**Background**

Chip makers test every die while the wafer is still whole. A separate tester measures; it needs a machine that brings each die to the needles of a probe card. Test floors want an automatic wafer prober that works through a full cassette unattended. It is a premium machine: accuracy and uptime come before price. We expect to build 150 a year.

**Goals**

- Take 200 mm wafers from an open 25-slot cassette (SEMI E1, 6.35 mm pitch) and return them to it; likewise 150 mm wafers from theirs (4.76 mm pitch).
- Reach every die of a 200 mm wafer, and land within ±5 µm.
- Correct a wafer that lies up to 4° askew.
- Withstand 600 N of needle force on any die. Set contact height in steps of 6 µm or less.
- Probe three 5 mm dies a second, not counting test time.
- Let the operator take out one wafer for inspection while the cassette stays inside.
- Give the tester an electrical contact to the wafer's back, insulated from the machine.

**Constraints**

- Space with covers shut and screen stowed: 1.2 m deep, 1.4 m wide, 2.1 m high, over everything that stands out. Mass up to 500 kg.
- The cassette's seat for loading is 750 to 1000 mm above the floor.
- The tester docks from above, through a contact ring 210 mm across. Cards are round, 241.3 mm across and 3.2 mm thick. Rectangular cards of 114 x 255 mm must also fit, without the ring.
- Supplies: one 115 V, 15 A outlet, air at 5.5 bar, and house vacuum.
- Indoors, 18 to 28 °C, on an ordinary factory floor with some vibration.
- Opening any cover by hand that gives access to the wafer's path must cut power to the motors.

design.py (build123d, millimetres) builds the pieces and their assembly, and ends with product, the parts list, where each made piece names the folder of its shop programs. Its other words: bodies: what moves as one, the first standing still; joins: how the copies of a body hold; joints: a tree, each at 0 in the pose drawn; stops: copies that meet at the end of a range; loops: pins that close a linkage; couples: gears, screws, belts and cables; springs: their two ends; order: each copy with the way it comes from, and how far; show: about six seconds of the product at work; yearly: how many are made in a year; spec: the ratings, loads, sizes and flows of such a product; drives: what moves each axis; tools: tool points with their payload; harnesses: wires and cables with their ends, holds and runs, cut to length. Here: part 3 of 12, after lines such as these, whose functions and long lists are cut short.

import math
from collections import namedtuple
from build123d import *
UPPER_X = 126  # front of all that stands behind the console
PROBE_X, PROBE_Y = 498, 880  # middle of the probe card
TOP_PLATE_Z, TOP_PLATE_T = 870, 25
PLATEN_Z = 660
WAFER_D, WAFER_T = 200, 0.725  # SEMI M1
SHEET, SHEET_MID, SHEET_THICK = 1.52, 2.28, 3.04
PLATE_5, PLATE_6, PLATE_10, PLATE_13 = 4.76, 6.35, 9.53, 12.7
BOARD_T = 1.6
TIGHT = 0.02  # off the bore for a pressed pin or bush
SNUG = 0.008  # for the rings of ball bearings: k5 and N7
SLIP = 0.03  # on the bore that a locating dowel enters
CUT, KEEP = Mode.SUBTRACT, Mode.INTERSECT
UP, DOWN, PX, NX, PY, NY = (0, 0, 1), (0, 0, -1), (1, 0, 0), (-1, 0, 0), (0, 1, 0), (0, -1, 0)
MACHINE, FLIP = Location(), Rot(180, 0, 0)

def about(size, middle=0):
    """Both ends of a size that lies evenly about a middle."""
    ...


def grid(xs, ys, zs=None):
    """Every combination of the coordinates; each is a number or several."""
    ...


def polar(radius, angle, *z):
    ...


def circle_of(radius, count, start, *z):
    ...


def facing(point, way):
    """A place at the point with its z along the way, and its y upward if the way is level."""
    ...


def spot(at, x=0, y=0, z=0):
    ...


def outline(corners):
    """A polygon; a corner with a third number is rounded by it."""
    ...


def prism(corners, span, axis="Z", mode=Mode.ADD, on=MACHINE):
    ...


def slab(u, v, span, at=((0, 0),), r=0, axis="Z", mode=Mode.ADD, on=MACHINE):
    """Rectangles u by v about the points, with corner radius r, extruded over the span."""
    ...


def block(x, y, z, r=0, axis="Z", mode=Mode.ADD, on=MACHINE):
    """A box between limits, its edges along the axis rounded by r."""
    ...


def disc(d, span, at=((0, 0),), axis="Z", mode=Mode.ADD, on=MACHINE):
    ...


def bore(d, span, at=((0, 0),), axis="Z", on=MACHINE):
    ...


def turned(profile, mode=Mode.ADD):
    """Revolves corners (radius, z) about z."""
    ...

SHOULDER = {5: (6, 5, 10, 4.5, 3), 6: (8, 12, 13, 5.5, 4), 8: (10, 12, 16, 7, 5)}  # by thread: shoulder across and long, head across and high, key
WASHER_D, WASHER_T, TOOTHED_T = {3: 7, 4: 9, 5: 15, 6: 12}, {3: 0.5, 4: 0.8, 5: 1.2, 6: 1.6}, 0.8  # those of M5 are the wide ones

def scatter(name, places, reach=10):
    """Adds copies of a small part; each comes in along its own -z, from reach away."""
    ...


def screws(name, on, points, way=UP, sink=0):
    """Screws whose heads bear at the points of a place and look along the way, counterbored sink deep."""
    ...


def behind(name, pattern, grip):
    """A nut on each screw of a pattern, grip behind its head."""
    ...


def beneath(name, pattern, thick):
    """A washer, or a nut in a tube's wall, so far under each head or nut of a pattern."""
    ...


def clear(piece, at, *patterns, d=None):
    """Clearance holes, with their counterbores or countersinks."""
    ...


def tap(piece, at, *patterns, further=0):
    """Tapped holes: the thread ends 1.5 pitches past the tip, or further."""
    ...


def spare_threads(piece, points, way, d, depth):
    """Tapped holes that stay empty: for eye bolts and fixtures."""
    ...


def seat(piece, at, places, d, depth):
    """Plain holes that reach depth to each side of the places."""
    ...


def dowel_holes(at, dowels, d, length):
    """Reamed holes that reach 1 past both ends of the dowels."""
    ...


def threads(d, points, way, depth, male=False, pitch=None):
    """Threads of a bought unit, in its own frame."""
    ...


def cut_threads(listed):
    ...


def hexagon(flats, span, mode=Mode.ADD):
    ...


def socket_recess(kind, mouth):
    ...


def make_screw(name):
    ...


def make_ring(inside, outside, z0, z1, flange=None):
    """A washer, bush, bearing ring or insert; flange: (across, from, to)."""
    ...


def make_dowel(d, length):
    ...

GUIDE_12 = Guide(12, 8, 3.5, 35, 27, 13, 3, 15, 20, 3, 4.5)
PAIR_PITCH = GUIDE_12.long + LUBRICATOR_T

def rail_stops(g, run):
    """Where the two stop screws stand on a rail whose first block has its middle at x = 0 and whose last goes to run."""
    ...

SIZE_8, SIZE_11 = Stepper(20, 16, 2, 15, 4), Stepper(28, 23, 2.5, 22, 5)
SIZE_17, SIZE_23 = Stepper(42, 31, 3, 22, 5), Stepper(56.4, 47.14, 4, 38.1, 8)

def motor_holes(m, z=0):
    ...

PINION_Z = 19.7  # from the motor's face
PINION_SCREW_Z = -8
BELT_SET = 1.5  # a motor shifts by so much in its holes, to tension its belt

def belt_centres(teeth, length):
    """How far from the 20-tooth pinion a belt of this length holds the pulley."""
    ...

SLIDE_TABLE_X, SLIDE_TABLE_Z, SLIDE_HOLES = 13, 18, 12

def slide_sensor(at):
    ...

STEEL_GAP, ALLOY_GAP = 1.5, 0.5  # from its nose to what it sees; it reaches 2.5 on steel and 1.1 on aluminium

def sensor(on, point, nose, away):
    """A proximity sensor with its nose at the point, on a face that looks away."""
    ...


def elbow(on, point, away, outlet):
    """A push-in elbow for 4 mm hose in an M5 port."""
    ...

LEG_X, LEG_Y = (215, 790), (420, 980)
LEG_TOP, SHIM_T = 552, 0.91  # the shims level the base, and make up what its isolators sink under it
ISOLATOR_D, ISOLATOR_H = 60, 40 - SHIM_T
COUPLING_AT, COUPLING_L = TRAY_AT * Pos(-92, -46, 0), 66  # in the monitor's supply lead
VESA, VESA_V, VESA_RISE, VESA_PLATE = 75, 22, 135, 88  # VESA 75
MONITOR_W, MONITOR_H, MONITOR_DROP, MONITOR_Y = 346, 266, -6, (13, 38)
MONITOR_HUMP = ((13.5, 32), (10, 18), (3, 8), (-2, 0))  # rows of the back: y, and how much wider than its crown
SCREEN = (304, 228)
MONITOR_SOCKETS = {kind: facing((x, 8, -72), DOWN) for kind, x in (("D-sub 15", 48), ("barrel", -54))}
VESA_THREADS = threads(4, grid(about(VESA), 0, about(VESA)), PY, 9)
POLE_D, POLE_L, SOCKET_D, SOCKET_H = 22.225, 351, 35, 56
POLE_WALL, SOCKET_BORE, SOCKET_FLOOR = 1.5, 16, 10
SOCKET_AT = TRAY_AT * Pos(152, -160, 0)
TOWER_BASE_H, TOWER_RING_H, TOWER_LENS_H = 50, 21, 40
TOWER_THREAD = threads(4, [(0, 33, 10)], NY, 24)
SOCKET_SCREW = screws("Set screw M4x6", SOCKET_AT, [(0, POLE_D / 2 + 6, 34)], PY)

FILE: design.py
def make_monitor():
    back, front = MONITOR_Y
    with BuildPart() as p:
        slab(MONITOR_W, MONITOR_H, MONITOR_Y, [(0, MONITOR_DROP)], r=10, axis="Y")
        fillet(p.edges().group_by(Axis.Y)[0], 9)
        for y, grow in MONITOR_HUMP:
            side = [(104 + grow, -120 - grow / 4, 8), (128 + grow, -30, 150), (128 + grow, 101 + grow / 2, 98)]
            with BuildSketch(Plane.XZ.offset(-y)):
                add(outline(side + [(-u, v, r) for u, v, r in reversed(side)]))
        loft()
        with BuildSketch(Plane.XZ.offset(2)):  # vents
            for k in range(22):
                z = 95 - 7.4 * k
                outer = 123 * (1 - abs(z / (99 if z > 0 else 115)) ** 2.5) ** 0.4
                inner = math.sqrt(max(74 ** 2 - (z * 1.15) ** 2, 0)) if z > 0 else math.sqrt(74 ** 2 - (z * 0.75) ** 2)
                with Locations(*grid(about(outer + inner) if inner else 0, z)):
                    Rectangle(outer - inner if inner else 2 * outer, 2.4)
        extrude(amount=-4, mode=CUT)
        slab(VESA_PLATE + 5, VESA_PLATE + 5, (-2, 0), r=3, axis="Y", mode=CUT)
        prism([(-98, -124), (98, -124), (106, -72), (-106, -72)], (-2, back + 4), "Y", CUT)  # socket bay
        for kind, mouth in MONITOR_SOCKETS.items():
            socket_recess(kind, mouth)
        slab(*SCREEN, (front - 4, front), [(0, MONITOR_DROP)], axis="Y", mode=CUT)
        cut_threads(VESA_THREADS)
    return p.part


def make_screen():
    with BuildPart() as p:
        slab(*SCREEN, (MONITOR_Y[1] - 4, MONITOR_Y[1] - 2), [(0, MONITOR_DROP)], axis="Y")
    return p.part


def make_monitor_coupling():
    with BuildPart() as p:
        for d, span in ((10, (0, 14)), (12.5, (14, COUPLING_L)), (14, (34, 48))):
            disc(d, span, [(0, 7)], "X")
    return p.part


def make_pole_socket():
    with BuildPart() as p:
        turned([(SOCKET_BORE / 2, -17), (11, -17), (11, 0), (SOCKET_D / 2, 0), (SOCKET_D / 2, SOCKET_H - 2), (SOCKET_D / 2 - 2, SOCKET_H),
                (11.15, SOCKET_H), (11.15, SOCKET_FLOOR), (SOCKET_BORE / 2, SOCKET_FLOOR)])  # M22 x 1 below
        bore(4, (-8, 2), on=SOCKET_AT.inverse() * SOCKET_SCREW.places[0])
    return p.part


def make_tower_pole():
    with BuildPart() as p:
        disc(POLE_D, (0, POLE_L))
        bore(POLE_D - 2 * POLE_WALL, (0, POLE_L))
    return p.part


def make_tower_base():
    with BuildPart() as p:
        turned([(11.15, 0), (33, 0, 3), (33, TOWER_BASE_H), (0, TOWER_BASE_H), (0, 36), (8, 36), (8, 20), (11.15, 20)])
        cut_threads(TOWER_THREAD)
    return p.part


def make_tower_ring():
    with BuildPart() as p:
        disc(73, (0, TOWER_RING_H))
        fillet(p.edges().filter_by(GeomType.CIRCLE), 1.5)
    return p.part


def make_tower_lens():
    return make_ring(62, 68, TOWER_RING_H, TOWER_RING_H + TOWER_LENS_H)


# ---------------------------------------------------------------- base, platen, posts, bridge

PARK_X, PARK_Y, LOAD_X, LOAD_Y = 638, 430, 530, 433  # where the chuck is parked, and where it waits for the robot
STAGE_X_TRAVEL, STAGE_Y_TRAVEL = (0, 570), (-270, 0)  # the operator's X lies along y, and Y along x
FORCER, FORCER_H, AIR_GAP = 180, 32, 0.015
BUMPER_W, BUMPER_H, PLATEN_T = 12, 17, 23
# The motor's stator is a sheet of soft iron that is bonded to the platen. Crossed grooves are etched into it, and leave a waffle of
# square teeth at the forcer's pitch. The grooves are filled with epoxy and lapped flush for the air bearing
TOOTH_PITCH, TOOTH_W, TOOTH_SHEET_T = 1.016, 0.508, 2
FIELD = [high - low + FORCER for low, high in (STAGE_Y_TRAVEL, STAGE_X_TRAVEL)]  # between the bumpers
BASE_Z, BASE_H, BASE_SKIN, BASE_RIB = PLATEN_Z - TOOTH_SHEET_T - PLATEN_T, 90, 14, 10
BASE_X, BASE_Y = (156, 276, 503, 730, 862), (318, 525, 715, 905, 1122)  # its edges and ribs
BASE_AT = Pos(BASE_X[0], BASE_Y[0], BASE_Z)
ISOLATOR_Z = LEG_TOP + PLATE_13 + SHIM_T
BASE_PAD_R, BASE_PAD_Z = 32, ISOLATOR_Z + ISOLATOR_H - BASE_Z
BASE_PADS, BASE_EYES = ([(x - BASE_X[0], y - BASE_Y[0]) for x, y in grid(LEG_X, ys)] for ys in (LEG_Y, BASE_Y[1::2]))  # on the isolators; for eye bolts
BASE_DUCT, BASE_DUCT_D = (210, 836), 44  # the stage's and the bridge's lines go down here
BASE_DUCT_AT = Pos(*BASE_DUCT, BASE_Z)
BASE_SPOT = 4  # depth of the spot faces under the skin
BASE_SPOT_Z = BASE_SPOT - BASE_SKIN
PLATEN_AT = Pos(PARK_X + sum(STAGE_Y_TRAVEL) / 2, PARK_Y + sum(STAGE_X_TRAVEL) / 2, BASE_Z)
LONG_BUMPER_AT = [PLATEN_AT * Pos(x, 0, PLATEN_T) for x in about(FIELD[0] + BUMPER_W)]
SHORT_BUMPER_AT = [PLATEN_AT * Pos(0, y, PLATEN_T) for y in about(FIELD[1] + BUMPER_W)]
HOME_BRACKET_AT = [SHORT_BUMPER_AT[0] * Pos(-73, 0, BUMPER_H) * Rot(0, 0, 90), LONG_BUMPER_AT[0] * Pos(0, -345, BUMPER_H)]  # the forcer homes in this corner

SEAT_X, SEAT_Y = about(688, PROBE_X), about(400, PROBE_Y)  # the top plate's four seats
POST_W, POST_H = 44.45, TOP_PLATE_Z - BASE_Z
LOCK_POST_AT = [Pos(SEAT_X[0], y, BASE_Z) for y in SEAT_Y]
HINGE_POST_AT = [Pos(SEAT_X[1], y, BASE_Z) for y in SEAT_Y]
PLATE_PIVOT, PLATE_SWING, LUG_W = (876, 858), 50, 20  # x and z
FORK_FLOOR = PLATE_PIVOT[1] - BASE_Z - 16  # of the hinge posts
STRUT_FOOT, STRUT_HEAD = (776, 658), (788, 829)  # x and z of the gas springs' eyes
STRUT_L, STRUT_EYE_W = math.dist(STRUT_FOOT, STRUT_HEAD), SHOULDER[8][1]
STRUT_OPEN = Vector(PLATE_PIVOT) + (Vector(STRUT_HEAD) - Vector(PLATE_PIVOT)).rotate(Axis.Z, -PLATE_SWING)
STRUT_RUN = math.ceil(10 * ((STRUT_OPEN - Vector(STRUT_FOOT)).length - STRUT_L)) / 10  # at full length they stop the top plate
STRUT_BARREL = (STRUT_L - 128, STRUT_L - 18)  # it is on top, so that its oil keeps the seal wet and damps the end of the stroke
STRUT_LEAN = math.degrees(math.asin((STRUT_HEAD[0] - STRUT_FOOT[0]) / STRUT_L))
STRUT_AT = [Pos(STRUT_FOOT[0], y + (LUG_W + STRUT_EYE_W) / 2, STRUT_FOOT[1]) * Rot(0, STRUT_LEAN, 0) for y in SEAT_Y]

BRIDGE_W, BRIDGE_H, BRIDGE_X = 22.225, 19.05, (172 - PROBE_X, 860 - PROBE_X)
BRIDGE_AT = Pos(PROBE_X, SEAT_Y[0] - POST_W / 2 - BRIDGE_W, 854)  # on its face toward the loader
WAFER_CAMERA_AT, PROFILER_AT = BRIDGE_AT, BRIDGE_AT * Pos(-40, 0, 0)
PROFILER_W, NOZZLE_Y, NOZZLE_DROP = 24, -11, 15  # the air gauge reads in the plane of the needles
WAFER_CAMERA_HOLES = (52, 76)
WAFER_CAMERA_THREADS = threads(3, grid(WAFER_CAMERA_HOLES, 0, 0), NY, 6)
BOARD_BRACKET_AT = BRIDGE_AT * Pos(-136, 0, BRIDGE_H / 2)
SENSOR_BOARD_AT = BOARD_BRACKET_AT * Pos(0, -95, 8)
SENSOR_BOARD_HOLES = [(-36, 32), (36, 32), (0, -31)]
SPACER_H, SHIELD_T = 6, 3
ZERO_TRIMMER, TRIMMER_HOLE_D = (8, 16), 6  # set through a hole in the shield

ISOLATOR_SCREWS = screws("Cap screw M10x40", MACHINE, grid(LEG_X, LEG_Y, BASE_Z))
PLATEN_SCREWS = screws("Cap screw M8x25", PLATEN_AT, grid(about(386), (-345, -100, 100, 345), BASE_SPOT_Z), DOWN, BASE_SPOT + 1)
BUMPER_SCREWS = screws("Cap screw M4x16", PLATEN_AT, grid(about(FIELD[0] + BUMPER_W), (-320, 0, 320), PLATEN_T + 10)
                       + grid(about(320), about(FIELD[1] + BUMPER_W), PLATEN_T + 10), sink=BUMPER_H - 10)
POST_SCREWS = screws("Cap screw M8x25", MACHINE, grid((184, 832), [y + s for y in SEAT_Y for s in about(22)], BASE_Z + BASE_SPOT_Z), DOWN, BASE_SPOT + 1)
BRIDGE_SCREWS = screws("Cap screw M5x20", BRIDGE_AT, grid([x - PROBE_X for x in (180, 196, 830, 850)], 9, 0), NY, 9)
WAFER_CAMERA_SCREWS = screws("Cap screw M3x16", WAFER_CAMERA_AT, grid(WAFER_CAMERA_HOLES, 11, 0), PY, 12)
PROFILER_SCREWS = screws("Cap screw M3x16", PROFILER_AT, grid((-9, 21), 11, 0), PY, 12)
BOARD_BRACKET_SCREWS = screws("Button screw M4x8", BOARD_BRACKET_AT, grid(about(60), BRIDGE_W / 2, SHEET_MID))
SENSOR_STANDOFFS = scatter("Standoff M3x8", [SENSOR_BOARD_AT * Pos(*h, -8) for h in SENSOR_BOARD_HOLES])
SHIELD_SPACERS = scatter("Spacer", [SENSOR_BOARD_AT * Pos(*h, BOARD_T) for h in SENSOR_BOARD_HOLES])
SHIELD_SCREWS = screws("Cap screw M3x6", SENSOR_BOARD_AT, [(*h, BOARD_T + SPACER_H + SHIELD_T) for h in SENSOR_BOARD_HOLES])
HOME_BRACKET_SCREWS = [screws("Cap screw M3x12", at, grid(0, about(32), SHEET_THICK)) for at in HOME_BRACKET_AT]
STAGE_HOMES = [sensor(at, (BUMPER_W / 2 - ALLOY_GAP, 0, SHEET_THICK), PX, UP) for at in HOME_BRACKET_AT]
PLATE_SWITCH = sensor(LOCK_POST_AT[1], (30, POST_W / 2, POST_H - ALLOY_GAP), UP, PY)
DOOR_SWITCH = sensor(LOCK_POST_AT[0], (UPPER_X + SHEET + STEEL_GAP - SEAT_X[0], POST_W / 2, POST_H - 18), NX, PY)
PROFILER_ELBOW = elbow(PROFILER_AT, (0, -PROFILER_W, 0), NY, NX)
PROFILER_JET_AT = PROFILER_ELBOW.places[0] * Pos(0, 0, -10.5)  # fed 0.7 bar, it leaves 0.5 bar at a gap of 0.05 and 0.1 bar at 0.2
TRANSDUCER_L = 18
TRANSDUCER = scatter("Pressure transducer", [PROFILER_AT * facing((-14, NOZZLE_Y, 0), NX)], 5)._replace(d=5)
PLATEN_DOWEL_Y, PLATEN_SLOT = about(380), (8 + SLIP, 11, 10)  # the far dowel stands in a slot
PLATEN_DOWELS = scatter("Dowel 8x20", [PLATEN_AT * Pos(0, y, -11) for y in PLATEN_DOWEL_Y], 15)
STRUT_SCREWS = [screws("Shoulder screw M8x13", MACHINE, grid(x, [y + LUG_W / 2 for y in SEAT_Y], z), PY) for x, z in (STRUT_FOOT, STRUT_HEAD)]
PLATE_PINS = scatter("Dowel 8x40", [facing((PLATE_PIVOT[0], y - 20, PLATE_PIVOT[1]), PY) for y in SEAT_Y], 42)


def base_boss(r):
    high = -BASE_SKIN - BASE_PAD_Z
    with BuildPart() as p:
        turned([(0, 0), (r, 0), (r + 4, high, 5), (r + 9, high), (r + 9, high + 1), (0, high + 1)])
    return p.part


def base_casting():
    """The ribbed body, before its holes."""
    def cells(lines):
        walls = [BASE_RIB, *[BASE_RIB / 2] * (len(lines) - 2), BASE_RIB]
        return [(a + p - lines[0], b - q - lines[0]) for a, b, p, q in zip(lines, lines[1:], walls, walls[1:])]

    with BuildPart() as p:
        with BuildSketch():
            RectangleRounded(BASE_X[-1] - BASE_X[0], BASE_Y[-1] - BASE_Y[0], 20, align=(Align.MIN, Align.MIN))
        extrude(amount=-BASE_H, taper=1)
        with BuildSketch(Plane.XY.offset(-BASE_H)):
            for x in cells(BASE_X):
                for y in cells(BASE_Y):
                    with Locations((sum(x) / 2, sum(y) / 2)):
                        RectangleRounded(x[1] - x[0], y[1] - y[0], 12)
        extrude(amount=BASE_H - BASE_SKIN, taper=1.5, mode=CUT)
        fillet(p.edges().filter_by_position(Axis.Z, -BASE_SKIN - 0.1, -BASE_SKIN + 0.1), 5)
        for places, r in ((BASE_PADS, BASE_PAD_R), (BASE_EYES, 14)):
            with Locations(*[(*at, BASE_PAD_Z) for at in places]):
                add(base_boss(r))
    return p.part


def make_base():
    with BuildPart() as p:
        add(base_casting())
        spare_threads(p, [(*eye, 0) for eye in BASE_EYES], UP, 10, 17)
        dowel_holes(BASE_AT, PLATEN_DOWELS, 8 - TIGHT, 20)
        clear(p, BASE_AT, ISOLATOR_SCREWS, PLATEN_SCREWS, POST_SCREWS)
        tap(p, BASE_AT, TROLLEY_RAIL_SCREWS, CHAIN_END_SCREWS[0], EARTH_STUDS["base"])
        seat(p, BASE_AT, [BASE_DUCT_AT], BASE_DUCT_D, BASE_SKIN)
    return p.part


def make_cable_bush():
    inner, outer, under = BASE_DUCT_D / 2 - 1.5, BASE_DUCT_D / 2, -BASE_SKIN
    with BuildPart() as p:
        turned([(inner, under - 4, 0.5), (outer - 0.3, under - 4), (outer + 0.5, under - 1), (outer + 0.5, under), (outer, under), (outer, 0), (outer + 3, 0), (outer + 3, 1), (inner, 1, 2)])
        for k in range(4):
            slab(2, BASE_DUCT_D + 4, (under - 4, -3), mode=CUT, on=Rot(0, 0, 45 * k))
    return p.part


def make_platen():
    with BuildPart() as p:
        slab(FIELD[0] + 2 * BUMPER_W, FIELD[1] + 2 * BUMPER_W, (0, PLATEN_T))
        tap(p, PLATEN_AT, PLATEN_SCREWS, BUMPER_SCREWS)
        wide, long, deep = PLATEN_SLOT
        bore(wide, (0, deep), [(0, PLATEN_DOWEL_Y[0])])
        slab(wide, long, (0, deep), [(0, PLATEN_DOWEL_Y[1])], r=3, mode=CUT)
        for y, way in zip(about(FIELD[1] + 2 * BUMPER_W), (NY, PY)):
            spare_threads(p, grid(about(240), y, PLATEN_T / 2), way, 8, 13)  # for eye bolts
    return p.part


def make_tooth_sheet():
    with BuildPart() as p:
        slab(*FIELD, (0, TOOTH_SHEET_T))  # its teeth and the epoxy between them are one flat face
    return p.part


def make_long_bumper():
    with BuildPart() as p:
        slab(BUMPER_W, FIELD[1] + 2 * BUMPER_W, (0, BUMPER_H))
        clear(p, LONG_BUMPER_AT, BUMPER_SCREWS)
        tap(p, LONG_BUMPER_AT, HOME_BRACKET_SCREWS[1])
    return p.part


def make_short_bumper():
    with BuildPart() as p:
        slab(FIELD[0] - 2, BUMPER_W, (0, BUMPER_H))
        clear(p, SHORT_BUMPER_AT, BUMPER_SCREWS)
        tap(p, SHORT_BUMPER_AT, HOME_BRACKET_SCREWS[0])
    return p.part


def make_home_bracket():
    half = [(BUMPER_W / 2 - 1, 31, 2), (-BUMPER_W / 2, 31, 2), (-BUMPER_W / 2, 5, 2), (-18, 5, 2)]
    with BuildPart() as p:
        prism(half + [(x, -y, r) for x, y, r in reversed(half)], (0, SHEET_THICK))
        clear(p, HOME_BRACKET_AT[0], HOME_BRACKET_SCREWS[0])
        tap(p, HOME_BRACKET_AT[0], STAGE_HOMES[0].screw)
    return p.part


def make_lock_post():
    with BuildPart() as p:
        prism([(4, 0), (52, 0), (52, POST_H), (-9, POST_H), (-9, POST_H - 30), (4, POST_H - 50, 10)], about(POST_W), "Y")
        tap(p, LOCK_POST_AT, POST_SCREWS, BRIDGE_SCREWS, LOCK_SCREWS, PLATE_SWITCH.screw, DOOR_SWITCH.screw)
    return p.part


def make_hinge_post():
    x, z = PLATE_PIVOT[0] - SEAT_X[1], PLATE_PIVOT[1] - BASE_Z
    toe = STRUT_FOOT[0] - SEAT_X[1] - 12
    with BuildPart() as p:
        prism([(toe, 0), (20, 0), (20, z - 60, 10), (x + 10, z - 24), (x + 10, z + 10, 10), (-22, z + 10), (-22, 36, 8), (toe, 36, 8)], about(POST_W), "Y")
        block((-30, 60), about(LUG_W + 0.2), (FORK_FLOOR, POST_H), mode=CUT)
        block((toe, -22), (LUG_W / 2, POST_W), (0, 50), mode=CUT)
        bore(8 - TIGHT, about(POST_W), [(x, z)], "Y")
        tap(p, HINGE_POST_AT, POST_SCREWS, BRIDGE_SCREWS, STRUT_SCREWS[0])
    return p.part


def strut_eye(z):
    disc(18, about(STRUT_EYE_W - 0.2), [(0, z)], "Y")
    bore(SHOULDER[8][0] + 0.05, about(STRUT_EYE_W), [(0, z)], "Y")


def make_gas_spring():
    with BuildPart() as p:
        disc(8, (STRUT_BARREL[1], STRUT_L - 7))
        disc(18, STRUT_BARREL)
        bore(8.06, (0, STRUT_BARREL[1] - 2))
        strut_eye(STRUT_L)
    return p.part


def make_gas_spring_rod(locking=False):
    """At full length the locking tube springs under the barrel and props the plate, until it is pressed back in line."""
    with BuildPart() as p:
        if locking:
            disc(22, (16, STRUT_BARREL[0] + STRUT_RUN - 1))
            bore(20, (18, STRUT_L))
        disc(8, (7, STRUT_BARREL[1] - 4))
        strut_eye(0)
    return p.part


def make_bridge():
    with BuildPart() as p:
        block(BRIDGE_X, (0, BRIDGE_W), about(BRIDGE_H))
        clear(p, BRIDGE_AT, BRIDGE_SCREWS, WAFER_CAMERA_SCREWS, PROFILER_SCREWS)
        tap(p, BRIDGE_AT, BOARD_BRACKET_SCREWS, DRIP_SHIELD_SCREWS)
    return p.part


def make_wafer_camera():
    with BuildPart() as p:
        block((44, 84), (-22, 0), (-10, 12), r=2, axis="X")
        disc(16, (8, 44), [(-11, 1)], "X")
        block(about(18), (-20, -2), (-8, 10))
        bore(12, (-8, -6), [(0, -11)])
        cut_threads(WAFER_CAMERA_THREADS)
    return p.part


def make_profiler():
    jet = PROFILER_AT.inverse() * PROFILER_JET_AT
    with BuildPart() as p:
        block((-14, 29), (-PROFILER_W, 0), about(18), r=2)
        disc(5, (-NOZZLE_DROP, -9), [(0, NOZZLE_Y)])
        bore(2, (-NOZZLE_DROP, 0), [(0, NOZZLE_Y)])  # air nozzle
        tap(p, PROFILER_AT, PROFILER_SCREWS, PROFILER_ELBOW)
        tap(p, PROFILER_AT, TRANSDUCER, further=0.5)
        bore(JET_D + SLIP, (0, 6), on=jet)  # retaining compound seals the jet; the air holds it on its shoulder
        bore(2.5, (-4, 0), on=jet)  # the transducer reads the pressure between jet and nozzle
        bore(2, (-14, 0), [(NOZZLE_Y, 0)], "X")
    return p.part


def make_pressure_transducer():
    with BuildPart() as p:
        disc(5, (-5, 0))
        hexagon(10, (0, 5))
        disc(9.5, (5, TRANSDUCER_L))
        bore(2, (-5, 0))
    return p.part


def make_board_bracket():
    with BuildPart() as p:
        prism([(-43, BRIDGE_W, 3), (-43, -100, 3), (-15, -134, 3), (15, -134, 3), (43, -100, 3), (43, BRIDGE_W, 3)], (0, SHEET_MID))
        seat(p, BOARD_BRACKET_AT, SENSOR_STANDOFFS.places, 4.2, 4)
        clear(p, BOARD_BRACKET_AT, BOARD_BRACKET_SCREWS)
    return p.part


def make_sensor_board():
    with BuildPart() as p:
        prism([(-42, 38), (-42, -8), (-14, -38), (14, -38), (42, -8), (42, 38)], (0, BOARD_T))
        bore(3.2, (0, BOARD_T), SENSOR_BOARD_HOLES)
    return p.part


def make_board_shield():
    with BuildPart() as p:
        prism([(-68, 38, 3), (-68, -25, 3), (-20, -64, 3), (56, -64, 3), (86, -28, 3), (86, 38, 3)], (0, SHIELD_T))
        bore(3.4, (0, SHIELD_T), SENSOR_BOARD_HOLES)
        bore(TRIMMER_HOLE_D, (0, SHIELD_T), [ZERO_TRIMMER])
    return p.part


# ---------------------------------------------------------------- forcer, Z, theta, lift pins, chuck

STAGE = Pos(PARK_X, PARK_Y, PLATEN_Z)
# A core's two poles stand half a tooth pitch out of step, and a unit's two cores a quarter: one full step is 0.254.
POLE_TEETH = 16
POLE_SPAN, CORE_SPAN = 19.5 * TOOTH_PITCH, 39.25 * TOOTH_PITCH
UNIT_AT = [STAGE * Rot(0, 0, 90 * k) * Pos(42 * TOOTH_PITCH, 44, AIR_GAP) for k in range(4)]  # each pulls along its own x
UNIT_POCKET, UNIT_POCKET_R = (85, 66, 24), 6
LEAD_HOLES, LEAD_HOLE_D = [tuple(spot(STAGE.inverse() * at)[:2]) for at in UNIT_AT], 7  # for the posts on which each unit's two coils end
TERMINAL_COLLAR, TERMINAL_COLLAR_T = 8.6, 0.8
JET, JET_RECESS, JET_POCKET = (70, 6.5), 0.3, (26, 5)  # the air bearing has four jets
JET_D, JET_SEAT = 4, 3.5
JET_AT = [STAGE * Rot(0, 0, 90 * k) * Pos(*JET, JET_SEAT) * FLIP for k in range(4)]
PASSAGE_D, PASSAGE_Z, PASSAGE_END, RISER_D = 3.3, 12, -8.5, 2.5  # a passage runs from each side over a jet, and crosses the next near the middle
FEED_RING, FEED_RING_SEAT = (6, 1.5), (9, 1.15)  # bore and cord; it lies in a recess, so that the Z base stands on metal
CORE_W, CORE_H, CORE_SLOT, YOKE_H, MAGNET_L, COIL_BUILD = 56, 22, 4, 8, 4, 3.5
CORE_L = CORE_SPAN - MAGNET_L
COIL_TURNS, COIL_WIRE, COIL_AMPS = 60, 0.71, 1.7
CORES = [Rot(0, 0, turn) * Pos(CORE_SPAN / 2, 0, 0) for turn in (180, 0)]
CORE_AT = [at * core for at in UNIT_AT for core in CORES]

Z_STROKE, Z_LEAD, THETA_TURN, PIN_STROKE = 12.7, 2, 5, 30
# A stop screw under the Z carriage limits the pins. With Z down they lift a wafer off the blade and keep it 6 under one that waits
# on the buffer arm or in the drawer; to reach those two, Z carries the stop up.
PIN_LOAD_LIFT = 18
Z_BASE, Z_BASE_T = 176, 16
Z_BASE_AT = STAGE * Pos(0, 0, FORCER_H)
Z_DECK = Z_BASE_AT * Pos(0, 0, Z_BASE_T)
Z_BEARING_D, Z_BEARING_W, Z_SHOULDER_D, RETAINER_T = 22, 7, 19, 0.91  # a matched pair of angular contact bearings, back to back, preloaded by the screw's nut
Z_SCREW_END = -Z_BASE_T - 6
GUIDE_SHAFTS, GUIDE_D, BUSHING_D, BUSHING_L = grid(about(132), about(132)), 16, 26, 68  # the shafts are ground to the bushings' full size: no play
CARRIAGE_RISE, CARRIAGE_T = 64, 12  # its underside over the Z base
CARRIAGE_AT = Z_DECK * Pos(0, 0, CARRIAGE_RISE)
CARRIAGE_TOP = CARRIAGE_AT * Pos(0, 0, CARRIAGE_T)
GUIDE_L = CARRIAGE_RISE + CARRIAGE_T + Z_STROKE
GUIDE_FOOT_D, GUIDE_RELIEF_D, BUSHING_BOSS_D, BUSHING_BOSS_L, STOP_WASHER_T = 22, GUIDE_D - 0.6, 34, 44, 1.5
GUIDE_RELIEF = about(3, CARRIAGE_RISE + CARRIAGE_T - BUSHING_L + 1.5)  # for the grinding wheel, over the shoulder on which the bushing stops
Z_BELT_L = 186
Z_MOTOR_X, Z_MOTOR_RISE = belt_centres(40, Z_BELT_L), 26
Z_MOUNT_AT = Z_DECK * Pos(Z_MOTOR_X, 0, 0)
Z_MOTOR_AT = Z_MOUNT_AT * Pos(0, 0, Z_MOTOR_RISE) * FLIP
Z_BELT_RISE = Z_MOTOR_RISE - PINION_Z
Z_PULLEY_AT = Z_DECK * Pos(0, 0, Z_BELT_RISE)
Z_PULLEY_THREAD = threads(3, [(0, 12.6, 0)], NY, 10)
Z_NUT_HOLES = grid(0, about(27), 0)
Z_NUT_THREADS = threads(4, Z_NUT_HOLES, DOWN, 5)
PIN_SLIDE_AT = Z_DECK * Pos(-79, 0, 0)
SPIDER_T = PLATE_5
SPIDER_AT = Z_DECK * Pos(0, 0, SLIDE_TABLE_Z - SPIDER_T)
LIFT_PINS, CHUCK_HOLES = circle_of(22, 3, 60), circle_of(68, 3, 90)
THETA_BEARING_H, THETA_PLATE_T, INSULATOR_T, CHUCK_T, CHUCK_D = 15, 8, 6, 14, 205
OUTER_RING_HOLES, INNER_RING_HOLES = circle_of(52.5, 4, 45, 0), circle_of(32.5, 4, 45, THETA_BEARING_H)
OUTER_RING_THREADS, INNER_RING_THREADS = threads(5, OUTER_RING_HOLES, UP, THETA_BEARING_H), threads(5, INNER_RING_HOLES, DOWN, THETA_BEARING_H)
THETA_PLATE_AT = CARRIAGE_TOP * Pos(0, 0, THETA_BEARING_H)
INSULATOR_AT = THETA_PLATE_AT * Pos(0, 0, THETA_PLATE_T)
CHUCK_AT = INSULATOR_AT * Pos(0, 0, INSULATOR_T)
CHUCK_TOP = CHUCK_AT * Pos(0, 0, CHUCK_T)
LIFT_PIN_L = 105
WAFER_LIFT = SPIDER_AT.position.Z + LIFT_PIN_L + PIN_LOAD_LIFT - CHUCK_TOP.position.Z
THETA_ARM, THETA_AXIS_H, PUSHER_NOSE, PUSHER_RUN = 80, 11, 6, 7.1
THETA_MOTOR_AT = CARRIAGE_TOP * facing((-28, -THETA_ARM, THETA_AXIS_H), PX)
PUSHER_AT = CARRIAGE_TOP * Pos(0, -THETA_ARM, THETA_AXIS_H)
SPRING_L, SPRING_RISE, SPRING_WIRE, SPRING_R, SPRING_COILS, SPRING_NECK = 64, 8, 0.8, 3.1, 30, 1.5  # keeps theta's slot against its pin
SPRING_AT = CARRIAGE_TOP * Pos(66, -20, SPRING_RISE) * Rot(0, 0, 90)
BEARING_PORT = (-JET[1], 52)
FEED_RING_AT = Z_BASE_AT * Pos(*BEARING_PORT, -FEED_RING_SEAT[1] / 2)
CHUCK_GROOVES, CHUCK_GROOVE_W, CHUCK_GROOVE_H = (12, 34, 50, 66, 94), 1.6, 0.5
# A bore from the rim feeds the two outer grooves, and a cross groove the rest. For 150 mm wafers its plug is screwed in until it shuts off the outermost.
FEED_ANGLE, FEED_Z, ZONE_TRAVEL = 75, 8, 7
CHUCK_FEED = CHUCK_AT * Rot(0, 0, FEED_ANGLE)
EARS = grid(about(184), 92)
NEEDLE_CAMERA_AT, PAD_POST_AT = (CARRIAGE_TOP * Pos(*ear, 0) for ear in EARS)
PAD_POST_H = 42

ROD_Y, ROD_RISE, ROD_D, ROD_L = 100, 8, 9.525, 430  # by this rod the forcer tows the trolley, which carries its cable chains
ROD_GUIDE_AT = Z_DECK * Pos(0, ROD_Y, 0)
TROLLEY_BLOCKS = (0, -PAIR_PITCH)
TROLLEY_RUN = STAGE_X_TRAVEL[1] - STAGE_X_TRAVEL[0] - TROLLEY_BLOCKS[1]
TROLLEY_BLOCK_AT = Pos(250, PARK_Y + ROD_Y - 30, BASE_Z) * Rot(0, 0, 90)
TROLLEY_RAIL_AT = TROLLEY_BLOCK_AT * Pos(STAGE_X_TRAVEL[0] + TROLLEY_BLOCKS[1], 0, 0)
TROLLEY_RAIL_HOLES = range(72, TROLLEY_RUN, 125)
TROLLEY_AT = TROLLEY_BLOCK_AT * Pos(0, 0, GUIDE_12.top)
TROLLEY_RISE = ROD_GUIDE_AT.position.Z + ROD_RISE - TROLLEY_AT.position.Z
ROD_AT = TROLLEY_AT * facing((30, GUIDE_12.across / 2, TROLLEY_RISE), NY)
CHAIN_W, CHAIN_H, CHAIN_R, CHAIN_PITCH, CHAIN_END_L, CHAIN_TIE = 25, 23, 38, 20, 30, 5
CHAIN_KNOB, CHAIN_KNOB_IN = 6, 1.4  # the last link snaps into its bracket
CHAIN_BESIDE, CHAIN_LEDGE, CHAIN_SHELF_L = 26, 32, 430  # the Y chain from the rod, and its shelf over the trolley's foot
TROLLEY_H = 2 * CHAIN_R + CHAIN_H - GUIDE_12.top
CHAIN_ARM_AT = TROLLEY_AT * Pos(30, 0, TROLLEY_H)
CHAIN_SHELF_AT = TROLLEY_AT * Pos(30 + CHAIN_BESIDE, 0, CHAIN_LEDGE)
CHAIN_BRACKET_AT = ROD_GUIDE_AT * Pos(0, 11, 0)
X_CHAIN = CHAIN_ARM_AT * Pos(-55, 28, -CHAIN_H / 2) * Rot(0, 180, 0)  # a chain's moving end: x toward its bend, z toward its fixed run
Y_CHAIN = CHAIN_SHELF_AT * Pos(0, 12 - CHAIN_SHELF_L, SHEET + CHAIN_H / 2 + 2 * CHAIN_R) * Rot(0, 0, -90) * FLIP
CHAIN_TRAVEL = [high - low for low, high in (STAGE_X_TRAVEL, STAGE_Y_TRAVEL)]
CHAIN_END_AT = [at for moving, travel in zip((X_CHAIN, Y_CHAIN), CHAIN_TRAVEL) for at in (moving * Pos(-travel / 2, 0, 2 * CHAIN_R) * FLIP, moving)]

FORCER_SCREWS = screws("Cap screw M5x25", Z_DECK, [spot(Rot(0, 0, 90 * k), 44, 81) for k in range(4)])
FORCER_DOWELS = scatter("Dowel 4x12", [Z_BASE_AT * Rot(0, 0, turn) * Pos(28, 81, -7) for turn in (0, 180)], 15)
PASSAGE_PLUGS = [screws("Set screw M4x6", STAGE * Rot(0, 0, 90 * k), [(FORCER / 2, JET[1], PASSAGE_Z)], PX) for k in range(4)]  # set in thread sealant
COIL_TERMINALS = scatter("Coil terminal", [STAGE * Pos(*hole, UNIT_POCKET[2] + AIR_GAP) for hole in LEAD_HOLES])
GUIDE_FOOT_SCREWS = screws("Cap screw M6x16", Z_BASE_AT, [(*s, 7) for s in GUIDE_SHAFTS], DOWN, 7)
GUIDE_HEAD_SCREWS = screws("Stop screw M5x12", Z_DECK, [(*s, GUIDE_L + STOP_WASHER_T) for s in GUIDE_SHAFTS])
RETAINER_SCREWS = screws("Button screw M3x6", Z_DECK, circle_of(18, 3, 60, RETAINER_T))
Z_LOCK_NUT = scatter("Thin nut M8", [Z_BASE_AT * FLIP])
Z_SPACER = beneath("Spacer ring 8", Z_LOCK_NUT, Z_BASE_T - 2 * Z_BEARING_W)
Z_MOTOR_SCREWS = screws("Cap screw M3x10", Z_MOTOR_AT, motor_holes(SIZE_17, 6))
Z_MOUNT_SCREWS = screws("Sems screw M4x35", Z_MOUNT_AT, grid(0, about(57), Z_MOTOR_RISE + WASHER_T[4]))
Z_PINION_SCREW = screws("Set screw M3x5", Z_MOTOR_AT, [(7.5, 0, PINION_Z + PINION_SCREW_Z)], PX)
Z_PULLEY_SCREW = screws("Set screw M3x5", Z_PULLEY_AT, [(0, 9, 0)], PY)._replace(length=10)
Z_NUT_SCREWS = screws("Cap screw M4x12", CARRIAGE_AT * Pos(0, 0, 7), Z_NUT_HOLES, sink=5)
PIN_SLIDE_SCREWS = screws("Cap screw M4x16", PIN_SLIDE_AT, grid(0, about(SLIDE_HOLES), -9), DOWN, 7)
PIN_SENSOR = slide_sensor(PIN_SLIDE_AT)
PIN_STOP = screws("Cap screw M4x30", Z_DECK, [(-45, 0, SLIDE_TABLE_Z + PIN_LOAD_LIFT + 4)], DOWN)
PIN_STOP_NUT = behind("Nut M4", PIN_STOP, CARRIAGE_AT.position.Z - PIN_STOP.places[0].position.Z - 3.2)
SPIDER_SCREWS = screws("Cap screw M3x10", PIN_SLIDE_AT, grid(SLIDE_TABLE_X, about(SLIDE_HOLES), SLIDE_TABLE_Z - SPIDER_T), DOWN)
OUTER_RING_SCREWS = screws("Cap screw M5x20", CARRIAGE_AT, OUTER_RING_HOLES, DOWN)
INNER_RING_SCREWS = screws("Cap screw M5x12", CARRIAGE_TOP * Pos(0, 0, 2.8), INNER_RING_HOLES, sink=6)
CHUCK_SCREWS = screws("Sems screw M4x20", THETA_PLATE_AT, [(*h, -WASHER_T[4]) for h in CHUCK_HOLES], DOWN)
CHUCK_BUSHES = beneath("Insulating bush", CHUCK_SCREWS, WASHER_T[4])
BEARING_ELBOW = elbow(Z_DECK, (*BEARING_PORT, 0), UP, polar(1, 130, 0))
CHUCK_ELBOW = elbow(CHUCK_AT, polar(80, FEED_ANGLE, 0), DOWN, polar(1, 165, 0))
ZONE_SCREW = screws("Set screw M6x6", CHUCK_FEED, [(CHUCK_D / 2, 0, FEED_Z)], PX)
CHUCK_LEAD_SCREW = screws("Button screw M3x6", CHUCK_AT, [(0, 94, 0)], DOWN)

Z_HOME = sensor(CARRIAGE_AT, (Z_MOTOR_X - 14, -SIZE_17.side / 2 - 1, 0), PY, DOWN)  # sees the motor's case as the carriage comes down
THETA_HOME = sensor(CARRIAGE_TOP, (PUSHER_NOSE + PUSHER_RUN + ALLOY_GAP, 1 - THETA_ARM, 0), NX, UP)
SPRING_POSTS = [scatter("Spring post", [at], 5)._replace(d=3) for at in (SPRING_AT * Pos(0, 0, SPRING_RISE) * FLIP, SPRING_AT * Pos(SPRING_L, 0, -SPRING_RISE))]
THETA_MOTOR_SCREWS = screws("Cap screw M2x8", THETA_MOTOR_AT, motor_holes(SIZE_8, 5), sink=3)
THETA_MOUNT_SCREWS = screws("Cap screw M3x16", THETA_MOTOR_AT, grid(about(30), 10 - THETA_AXIS_H, 4), PY, 12)
EAR_SCREWS = screws("Cap screw M5x20", CARRIAGE_AT, [(*ear, 0) for ear in EARS], DOWN)
PUSHER_PIN = scatter("Dowel 4x12", [PUSHER_AT * Pos(0, 0, -1)], 15)
ROD_GUIDE_SCREWS = screws("Cap screw M4x20", ROD_GUIDE_AT, grid(about(18), -20, 11), sink=14)
TROLLEY_RAIL_SCREWS = screws("Cap screw M3x10", TROLLEY_RAIL_AT, grid(TROLLEY_RAIL_HOLES, 0, GUIDE_12.seat))
TROLLEY_STOPS = screws("Cap screw M3x6", TROLLEY_RAIL_AT, rail_stops(GUIDE_12, TROLLEY_RUN))
TROLLEY_SCREWS = screws("Cap screw M3x10", TROLLEY_AT, grid([x for middle in TROLLEY_BLOCKS for x in about(GUIDE_12.along, middle)], about(GUIDE_12.apart), 6.5))
ROD_SCREW = screws("Set screw M4x6", TROLLEY_AT, [(30, 0, TROLLEY_RISE + ROD_D / 2 + 6)])._replace(length=14)
CHAIN_END_SCREWS = [screws(f"Button screw M3x{long}", at, grid(6 - CHAIN_END_L, about(17), 3 - CHAIN_H / 2)) for at, long in zip(CHAIN_END_AT, (6, 6, 8, 8))]
CHAIN_END_NUTS = {k: behind("Weld nut M3", CHAIN_END_SCREWS[k], 3 + SHEET) for k in (2, 3)}
CHAIN_ARM_SCREWS = screws("Cap screw M3x10", CHAIN_ARM_AT, grid(0, about(18), SHEET_THICK))
CHAIN_SHELF_SCREWS = screws("Button screw M4x8", CHAIN_SHELF_AT, grid(0, about(16), SHEET))
CHAIN_BRACKET_SCREWS = screws("Button screw M3x8", CHAIN_BRACKET_AT, grid(about(18), SHEET, 20), PY)


def make_forcer_housing():
    with BuildPart() as p:
        slab(FORCER, FORCER, (AIR_GAP, FORCER_H), r=8)
        for at in UNIT_AT:
            slab(*UNIT_POCKET[:2], (0, UNIT_POCKET[2]), r=UNIT_POCKET_R, mode=CUT, on=STAGE.inverse() * at)
        bore(LEAD_HOLE_D - 1 - TIGHT, (0, FORCER_H), LEAD_HOLES)
        bore(TERMINAL_COLLAR + 0.4, (FORCER_H - TERMINAL_COLLAR_T, FORCER_H), LEAD_HOLES)
        bore(FEED_RING_SEAT[0], (FORCER_H - FEED_RING_SEAT[1], FORCER_H), [BEARING_PORT])
        bore(RISER_D, (PASSAGE_Z, FORCER_H), [BEARING_PORT])
        for k in range(4):
            turn = Rot(0, 0, 90 * k)
            bore(PASSAGE_D, (PASSAGE_END, FORCER / 2), [(JET[1], PASSAGE_Z)], "X", turn)
            bore(RISER_D, (0, PASSAGE_Z), [JET], on=turn)
            bore(JET_D - TIGHT, (0, JET_SEAT), [JET], on=turn)
            slab(*JET_POCKET, (0, JET_RECESS), [JET], r=2, mode=CUT, on=turn)
        bore(20, (FORCER_H - 9, FORCER_H))  # round the Z screw's nut
        tap(p, STAGE, FORCER_SCREWS, *PASSAGE_PLUGS)
        dowel_holes(STAGE, FORCER_DOWELS, 4 - TIGHT, 12)
    return p.part


def make_air_jet(d):
    with BuildPart() as p:
        turned([(d / 2, 0), (JET_D / 2 - 0.4, 0), (JET_D / 2, 0.8), (JET_D / 2, 3), (d / 2, 3)])
    return p.part


def make_coil_terminal():
    top = FORCER_H - UNIT_POCKET[2] - AIR_GAP
    with BuildPart() as p:
        add(make_dowel(LEAD_HOLE_D - 1, top + Z_BASE_T))
        disc(TERMINAL_COLLAR, (top - TERMINAL_COLLAR_T, top))  # held between the housing and the Z base
    return p.part


def make_o_ring(inside, cord):
    with BuildPart() as p:
        Torus((inside + cord) / 2, cord / 2)
    return p.part


def make_motor_core():
    with BuildPart() as p:
        slab(CORE_L, CORE_W, (TOOTH_PITCH / 2, CORE_H))
        slab(CORE_SLOT, CORE_W, (0, CORE_H - YOKE_H), mode=CUT)
        teeth = [pole + (k - (POLE_TEETH - 1) / 2) * TOOTH_PITCH for pole in about(POLE_SPAN) for k in range(POLE_TEETH)]
        slab(TOOTH_PITCH / 2, CORE_W, (0, TOOTH_PITCH / 2), grid(teeth, 0))
    return p.part


def make_motor_coil():
    with BuildPart() as p:
        pole, span = (CORE_L - CORE_SLOT) / 2, (2, CORE_H - YOKE_H)
        slab(pole + 2 * COIL_BUILD, CORE_W + 2 * COIL_BUILD, span, [((CORE_L - pole) / 2, 0)], r=COIL_BUILD)
        slab(pole + 0.4, CORE_W + 0.4, span, [((CORE_L - pole) / 2, 0)], r=0.5, mode=CUT)
    return p.part


def make_motor_magnet():
    with BuildPart() as p:
        slab(MAGNET_L, CORE_W, (CORE_H - 12, CORE_H))
    return p.part


def make_motor_potting():
    with BuildPart() as p:
        slab(*UNIT_POCKET[:2], (0, UNIT_POCKET[2]), r=UNIT_POCKET_R)
        core, coil, magnet = make_motor_core(), make_motor_coil(), make_motor_magnet()
        add(magnet, mode=CUT)
        with Locations(*CORES):
            add(core, mode=CUT)
            add(coil, mode=CUT)
    return p.part


def make_z_base():
    with BuildPart() as p:
        slab(Z_BASE, Z_BASE, (0, Z_BASE_T), r=8)
        bore(Z_SHOULDER_D, (0, Z_BASE_T))
        bore(Z_BEARING_D - SNUG, (Z_BASE_T - 2 * Z_BEARING_W, Z_BASE_T))
        bore(LEAD_HOLE_D, (0, Z_BASE_T), LEAD_HOLES)
        dowel_holes(Z_BASE_AT, FORCER_DOWELS, 4 + SLIP, 12)
        bore(GUIDE_FOOT_D, (Z_BASE_T - 4, Z_BASE_T), GUIDE_SHAFTS)
        clear(p, Z_BASE_AT, FORCER_SCREWS, GUIDE_FOOT_SCREWS, PIN_SLIDE_SCREWS)
        tap(p, Z_BASE_AT, Z_MOUNT_SCREWS, ROD_GUIDE_SCREWS, RETAINER_SCREWS)
        tap(p, Z_BASE_AT, BEARING_ELBOW, further=12)
    return p.part


def make_bearing_retainer():
    with BuildPart() as p:
        disc(44, (0, RETAINER_T))
        bore(Z_SHOULDER_D, (0, RETAINER_T))
        clear(p, Z_DECK, RETAINER_SCREWS)
    return p.part


def make_guide_shaft():
    foot, way = GUIDE_FOOT_D / 2 - 0.01, GUIDE_D / 2
    with BuildPart() as p:
        turned([(0, -4), (foot - 0.5, -4), (foot, -3.5), (foot, GUIDE_RELIEF[0]), (way, GUIDE_RELIEF[0]), (way, GUIDE_L - 0.5), (way - 0.5, GUIDE_L), (0, GUIDE_L)])
        turned(grid(GUIDE_RELIEF_D / 2, GUIDE_RELIEF, 1.49) + grid(foot, GUIDE_RELIEF[::-1]), CUT)
        tap(p, Z_DECK * Pos(*GUIDE_SHAFTS[0], 0), GUIDE_FOOT_SCREWS, GUIDE_HEAD_SCREWS)
    return p.part


def make_ball_bushing():
    with BuildPart() as p:
        disc(BUSHING_D, (-BUSHING_L, 0))
        bore(GUIDE_D, (-BUSHING_L, 0))
        for z in (0, -BUSHING_L):
            bore(GUIDE_D + 2.4, about(2, z))  # its seals lie back from the ends
    return p.part


def make_z_screw():
    with BuildPart() as p:
        disc(8, (Z_SCREW_END, Z_BELT_RISE + 5))
        disc(10, (Z_BELT_RISE + 5, CARRIAGE_RISE + 14))
    return p.part


def make_ball_nut(screw, body, length, flange, listed):
    """The flange's face is on z = 0, the body below it."""
    with BuildPart() as p:
        disc(flange, (-5, 0))
        slab(body + 3, flange, (-5, 0), mode=KEEP)
        disc(body, (-length, 0))
        bore(screw + 0.06, (-length, 0))
        cut_threads(listed)
    return p.part


def make_z_motor_mount():
    with BuildPart() as p:
        slab(SIZE_17.side, 68, (0, Z_MOTOR_RISE), r=3)
        slab(SIZE_17.side, 46, (0, Z_MOTOR_RISE - 6), mode=CUT)
        bore(SIZE_17.pilot + 0.1, (0, Z_MOTOR_RISE))
        clear(p, Z_MOUNT_AT, Z_MOTOR_SCREWS)
        clear(p, Z_MOUNT_AT, Z_MOUNT_SCREWS, d=Z_MOUNT_SCREWS.d + BELT_SET)
    return p.part


def make_z_carriage():
    with BuildPart() as p:
        prism([(-84, -84, 8), (-40, -84, 6), (-40, -102, 6), (-8, -102, 6), (-8, -84, 6), (84, -84, 8), (84, 66, 8), (105, 80, 8), (105, 105, 12), (80, 105, 8), (66, 84, 8),
               (-66, 84, 8), (-80, 105, 8), (-105, 105, 12), (-105, 80, 8), (-84, 66, 8)], (0, CARRIAGE_T))
        disc(BUSHING_BOSS_D, (CARRIAGE_T - BUSHING_BOSS_L, 0), GUIDE_SHAFTS)
        bore(BUSHING_D - SNUG, (-BUSHING_L, CARRIAGE_T), GUIDE_SHAFTS)
        block((-100, -60.5), about(30), (0, CARRIAGE_T), r=4, mode=CUT)  # the pins' slide rises through it
        bore(88, (CARRIAGE_T - 1, CARRIAGE_T))
        bore(12, (0, CARRIAGE_T))
        bore(4, (0, CARRIAGE_T), LIFT_PINS)
        bore(WASHER_D[4] + 1, (0, CARRIAGE_T), CHUCK_HOLES)  # the chuck's screws and their key pass here
        clear(p, CARRIAGE_AT, Z_NUT_SCREWS, OUTER_RING_SCREWS, EAR_SCREWS)
        tap(p, CARRIAGE_AT, THETA_MOUNT_SCREWS, THETA_HOME.screw, Z_HOME.screw, SPRING_POSTS[1])
        tap(p, CARRIAGE_AT, PIN_STOP, further=CARRIAGE_T)
    return p.part


def make_pin_spider():
    root = PIN_SLIDE_AT.position.X - PARK_X + SLIDE_TABLE_X - 3.8
    with BuildPart() as p:
        disc(56, (0, SPIDER_T))
        block((root, 0), about(20), (0, SPIDER_T))
        block((-12.5, 50), about(25), (0, SPIDER_T), r=12, mode=CUT)
        slab(4, 6, (0, SPIDER_T), [(root, 0)], r=1, mode=CUT)  # round the cylinder's guide
        bore(3, (0, SPIDER_T), LIFT_PINS)
        clear(p, SPIDER_AT, SPIDER_SCREWS)
    return p.part


def make_lift_pin():
    with BuildPart() as p:
        turned([(0, 0), (1.3, 0), (1.515, 0.5), (1.515, LIFT_PIN_L, 0.5), (0, LIFT_PIN_L)])
    return p.part


def make_bearing_ring(inside, outside, listed, vee):
    """A ring of the crossed roller bearing; vee is the radius at which it has its raceway."""
    with BuildPart() as p:
        disc(outside, (0, THETA_BEARING_H))
        bore(inside, (0, THETA_BEARING_H))
        low, high = about(6, THETA_BEARING_H / 2)
        turned([(vee - 1, low - 1), (vee + 3, THETA_BEARING_H / 2), (vee - 1, high + 1)], Mode.ADD if 2 * vee == outside else CUT)
        cut_threads(listed)
    return p.part


def make_theta_plate():
    with BuildPart() as p:
        disc(150, (1, THETA_PLATE_T))
        block(about(150), (-100, -56), (0, THETA_PLATE_T), mode=CUT)
        block(about(14), (-THETA_ARM - 9, 0), (1, THETA_PLATE_T), r=4)
        fillet(p.edges().filter_by(Axis.Z).filter_by(lambda e: abs(e.center().X) < 8 and abs(e.center().Y + 56) < 0.1), 6)
        disc(80, (0, 1))
        bore(52, (0, THETA_PLATE_T))
        slab(4.04, 8, (0, THETA_PLATE_T), [(0, -THETA_ARM)], r=2, mode=CUT)
        clear(p, THETA_PLATE_AT, INNER_RING_SCREWS)
        clear(p, THETA_PLATE_AT, CHUCK_SCREWS, d=5.6)
        tap(p, THETA_PLATE_AT, SPRING_POSTS[0], further=2)
    return p.part


def make_theta_mount():
    with BuildPart() as p:
        slab(40, 2 * THETA_AXIS_H, (0, 8))
        bore(SIZE_8.pilot + 0.1, (0, 8))
        clear(p, THETA_MOTOR_AT, THETA_MOTOR_SCREWS, THETA_MOUNT_SCREWS)
    return p.part


def make_theta_pusher():
    with BuildPart() as p:
        block((-10, PUSHER_NOSE), about(10), (1 - THETA_AXIS_H, 4), r=1)
        bore(4 - TIGHT, (-THETA_AXIS_H, 4))
        bore(3, (-10, 0), axis="X")  # M3
    return p.part


def make_spring_post():
    low, high = about(2, SPRING_RISE)
    with BuildPart() as p:
        turned([(0, -5), (1.5, -5), (1.5, 0), (2.2, 0), (2.2, low), (SPRING_NECK, low), (SPRING_NECK, high), (2.2, high), (2.2, 10), (0, 10)])
    return p.part


def make_theta_spring():
    hook, start = SPRING_NECK + SPRING_WIRE / 2, 8
    body = SPRING_L - 2 * start
    with BuildPart() as p:
        with BuildLine():
            coils = Helix(body / SPRING_COILS, body, SPRING_R, (start, 0, 0), PX)
            for end, x, s in ((0, 0, 1), (1, SPRING_L, -1)):
                ThreePointArc((x, -hook * s), (x - s * hook, 0), (x, hook * s))
                Spline((x, hook * s, 0), coils @ end, tangents=[(s, 0, 0), (coils % end) * s])
        with BuildSketch(Plane.YZ):
            with Locations((-hook, 0)):
                Circle(SPRING_WIRE / 2)
        sweep()
    return p.part


def make_chuck_insulator():
    with BuildPart() as p:
        disc(150, (0, INSULATOR_T))
        bore(52, (0, INSULATOR_T))
        clear(p, INSULATOR_AT, CHUCK_SCREWS, d=6)  # wide, as they stay as fired
    return p.part


def make_chuck_top():
    with BuildPart() as p:
        disc(CHUCK_D, (0, CHUCK_T))
        chamfer(p.edges().filter_by(GeomType.CIRCLE), 0.5)
        with BuildSketch(Plane.XY.offset(CHUCK_T - CHUCK_GROOVE_H)):
            for r in reversed(CHUCK_GROOVES):
                Circle(r + CHUCK_GROOVE_W / 2)
                Circle(r - CHUCK_GROOVE_W / 2, mode=CUT)
            Rectangle(CHUCK_GROOVE_W, 2 * CHUCK_GROOVES[-2])
        extrude(amount=1, mode=CUT)
        bore(8, (0, CHUCK_T), LIFT_PINS)
        bore(1.5, (FEED_Z, CHUCK_T), [polar(r, FEED_ANGLE) for r in CHUCK_GROOVES[-2:]])
        bore(5, (CHUCK_GROOVES[-2] - 1.5, CHUCK_D / 2), [(0, FEED_Z)], "X", Rot(0, 0, FEED_ANGLE))
        tap(p, CHUCK_AT, ZONE_SCREW, further=ZONE_TRAVEL)
        tap(p, CHUCK_AT, CHUCK_SCREWS, CHUCK_ELBOW, CHUCK_LEAD_SCREW)
    return p.part


def make_needle_camera():
    with BuildPart() as p:
        turned([(2.5, 0), (11, 0), (11, 26), (8, 26), (8, 40), (6, 40), (6, 38), (0, 38), (0, 10), (2.5, 10)])
    return p.part


def make_pad_post():
    with BuildPart() as p:
        turned([(0, 0), (8, 0), (8, PAD_POST_H - 12), (15, PAD_POST_H - 5), (15, PAD_POST_H), (0, PAD_POST_H)])
        tap(p, PAD_POST_AT, EAR_SCREWS)
    return p.part


def make_cleaning_pad():
    with BuildPart() as p:
        disc(30, (0, 1.5))
    return p.part


def make_wafer():
    with BuildPart() as p:
        disc(WAFER_D, (0, WAFER_T))
        prism([(WAFER_D / 2 - 1, 0), (WAFER_D / 2 + 1, -2), (WAFER_D / 2 + 1, 2)], (0, WAFER_T), mode=CUT)
    return p.part


def make_stop_screw():
    """Its wide washer stops the ball bushing."""
    with BuildPart() as p:
        add(make_screw("Cap screw M5x12"))
        disc(20, (-STOP_WASHER_T, 0))
    return p.part


def make_rod_guide():
    with BuildPart() as p:
        block(about(30), (-28, 11), (0, 25), r=2)
        bore(9.6, about(30), [(0, ROD_RISE)], "X")
        clear(p, ROD_GUIDE_AT, ROD_GUIDE_SCREWS)
        bore(4, (11, 25), [(-10, -11)])  # a cable tie goes through these two holes
        bore(3, (-15, -10), [(-11, 15)], "X")
        tap(p, ROD_GUIDE_AT, CHAIN_BRACKET_SCREWS)
    return p.part
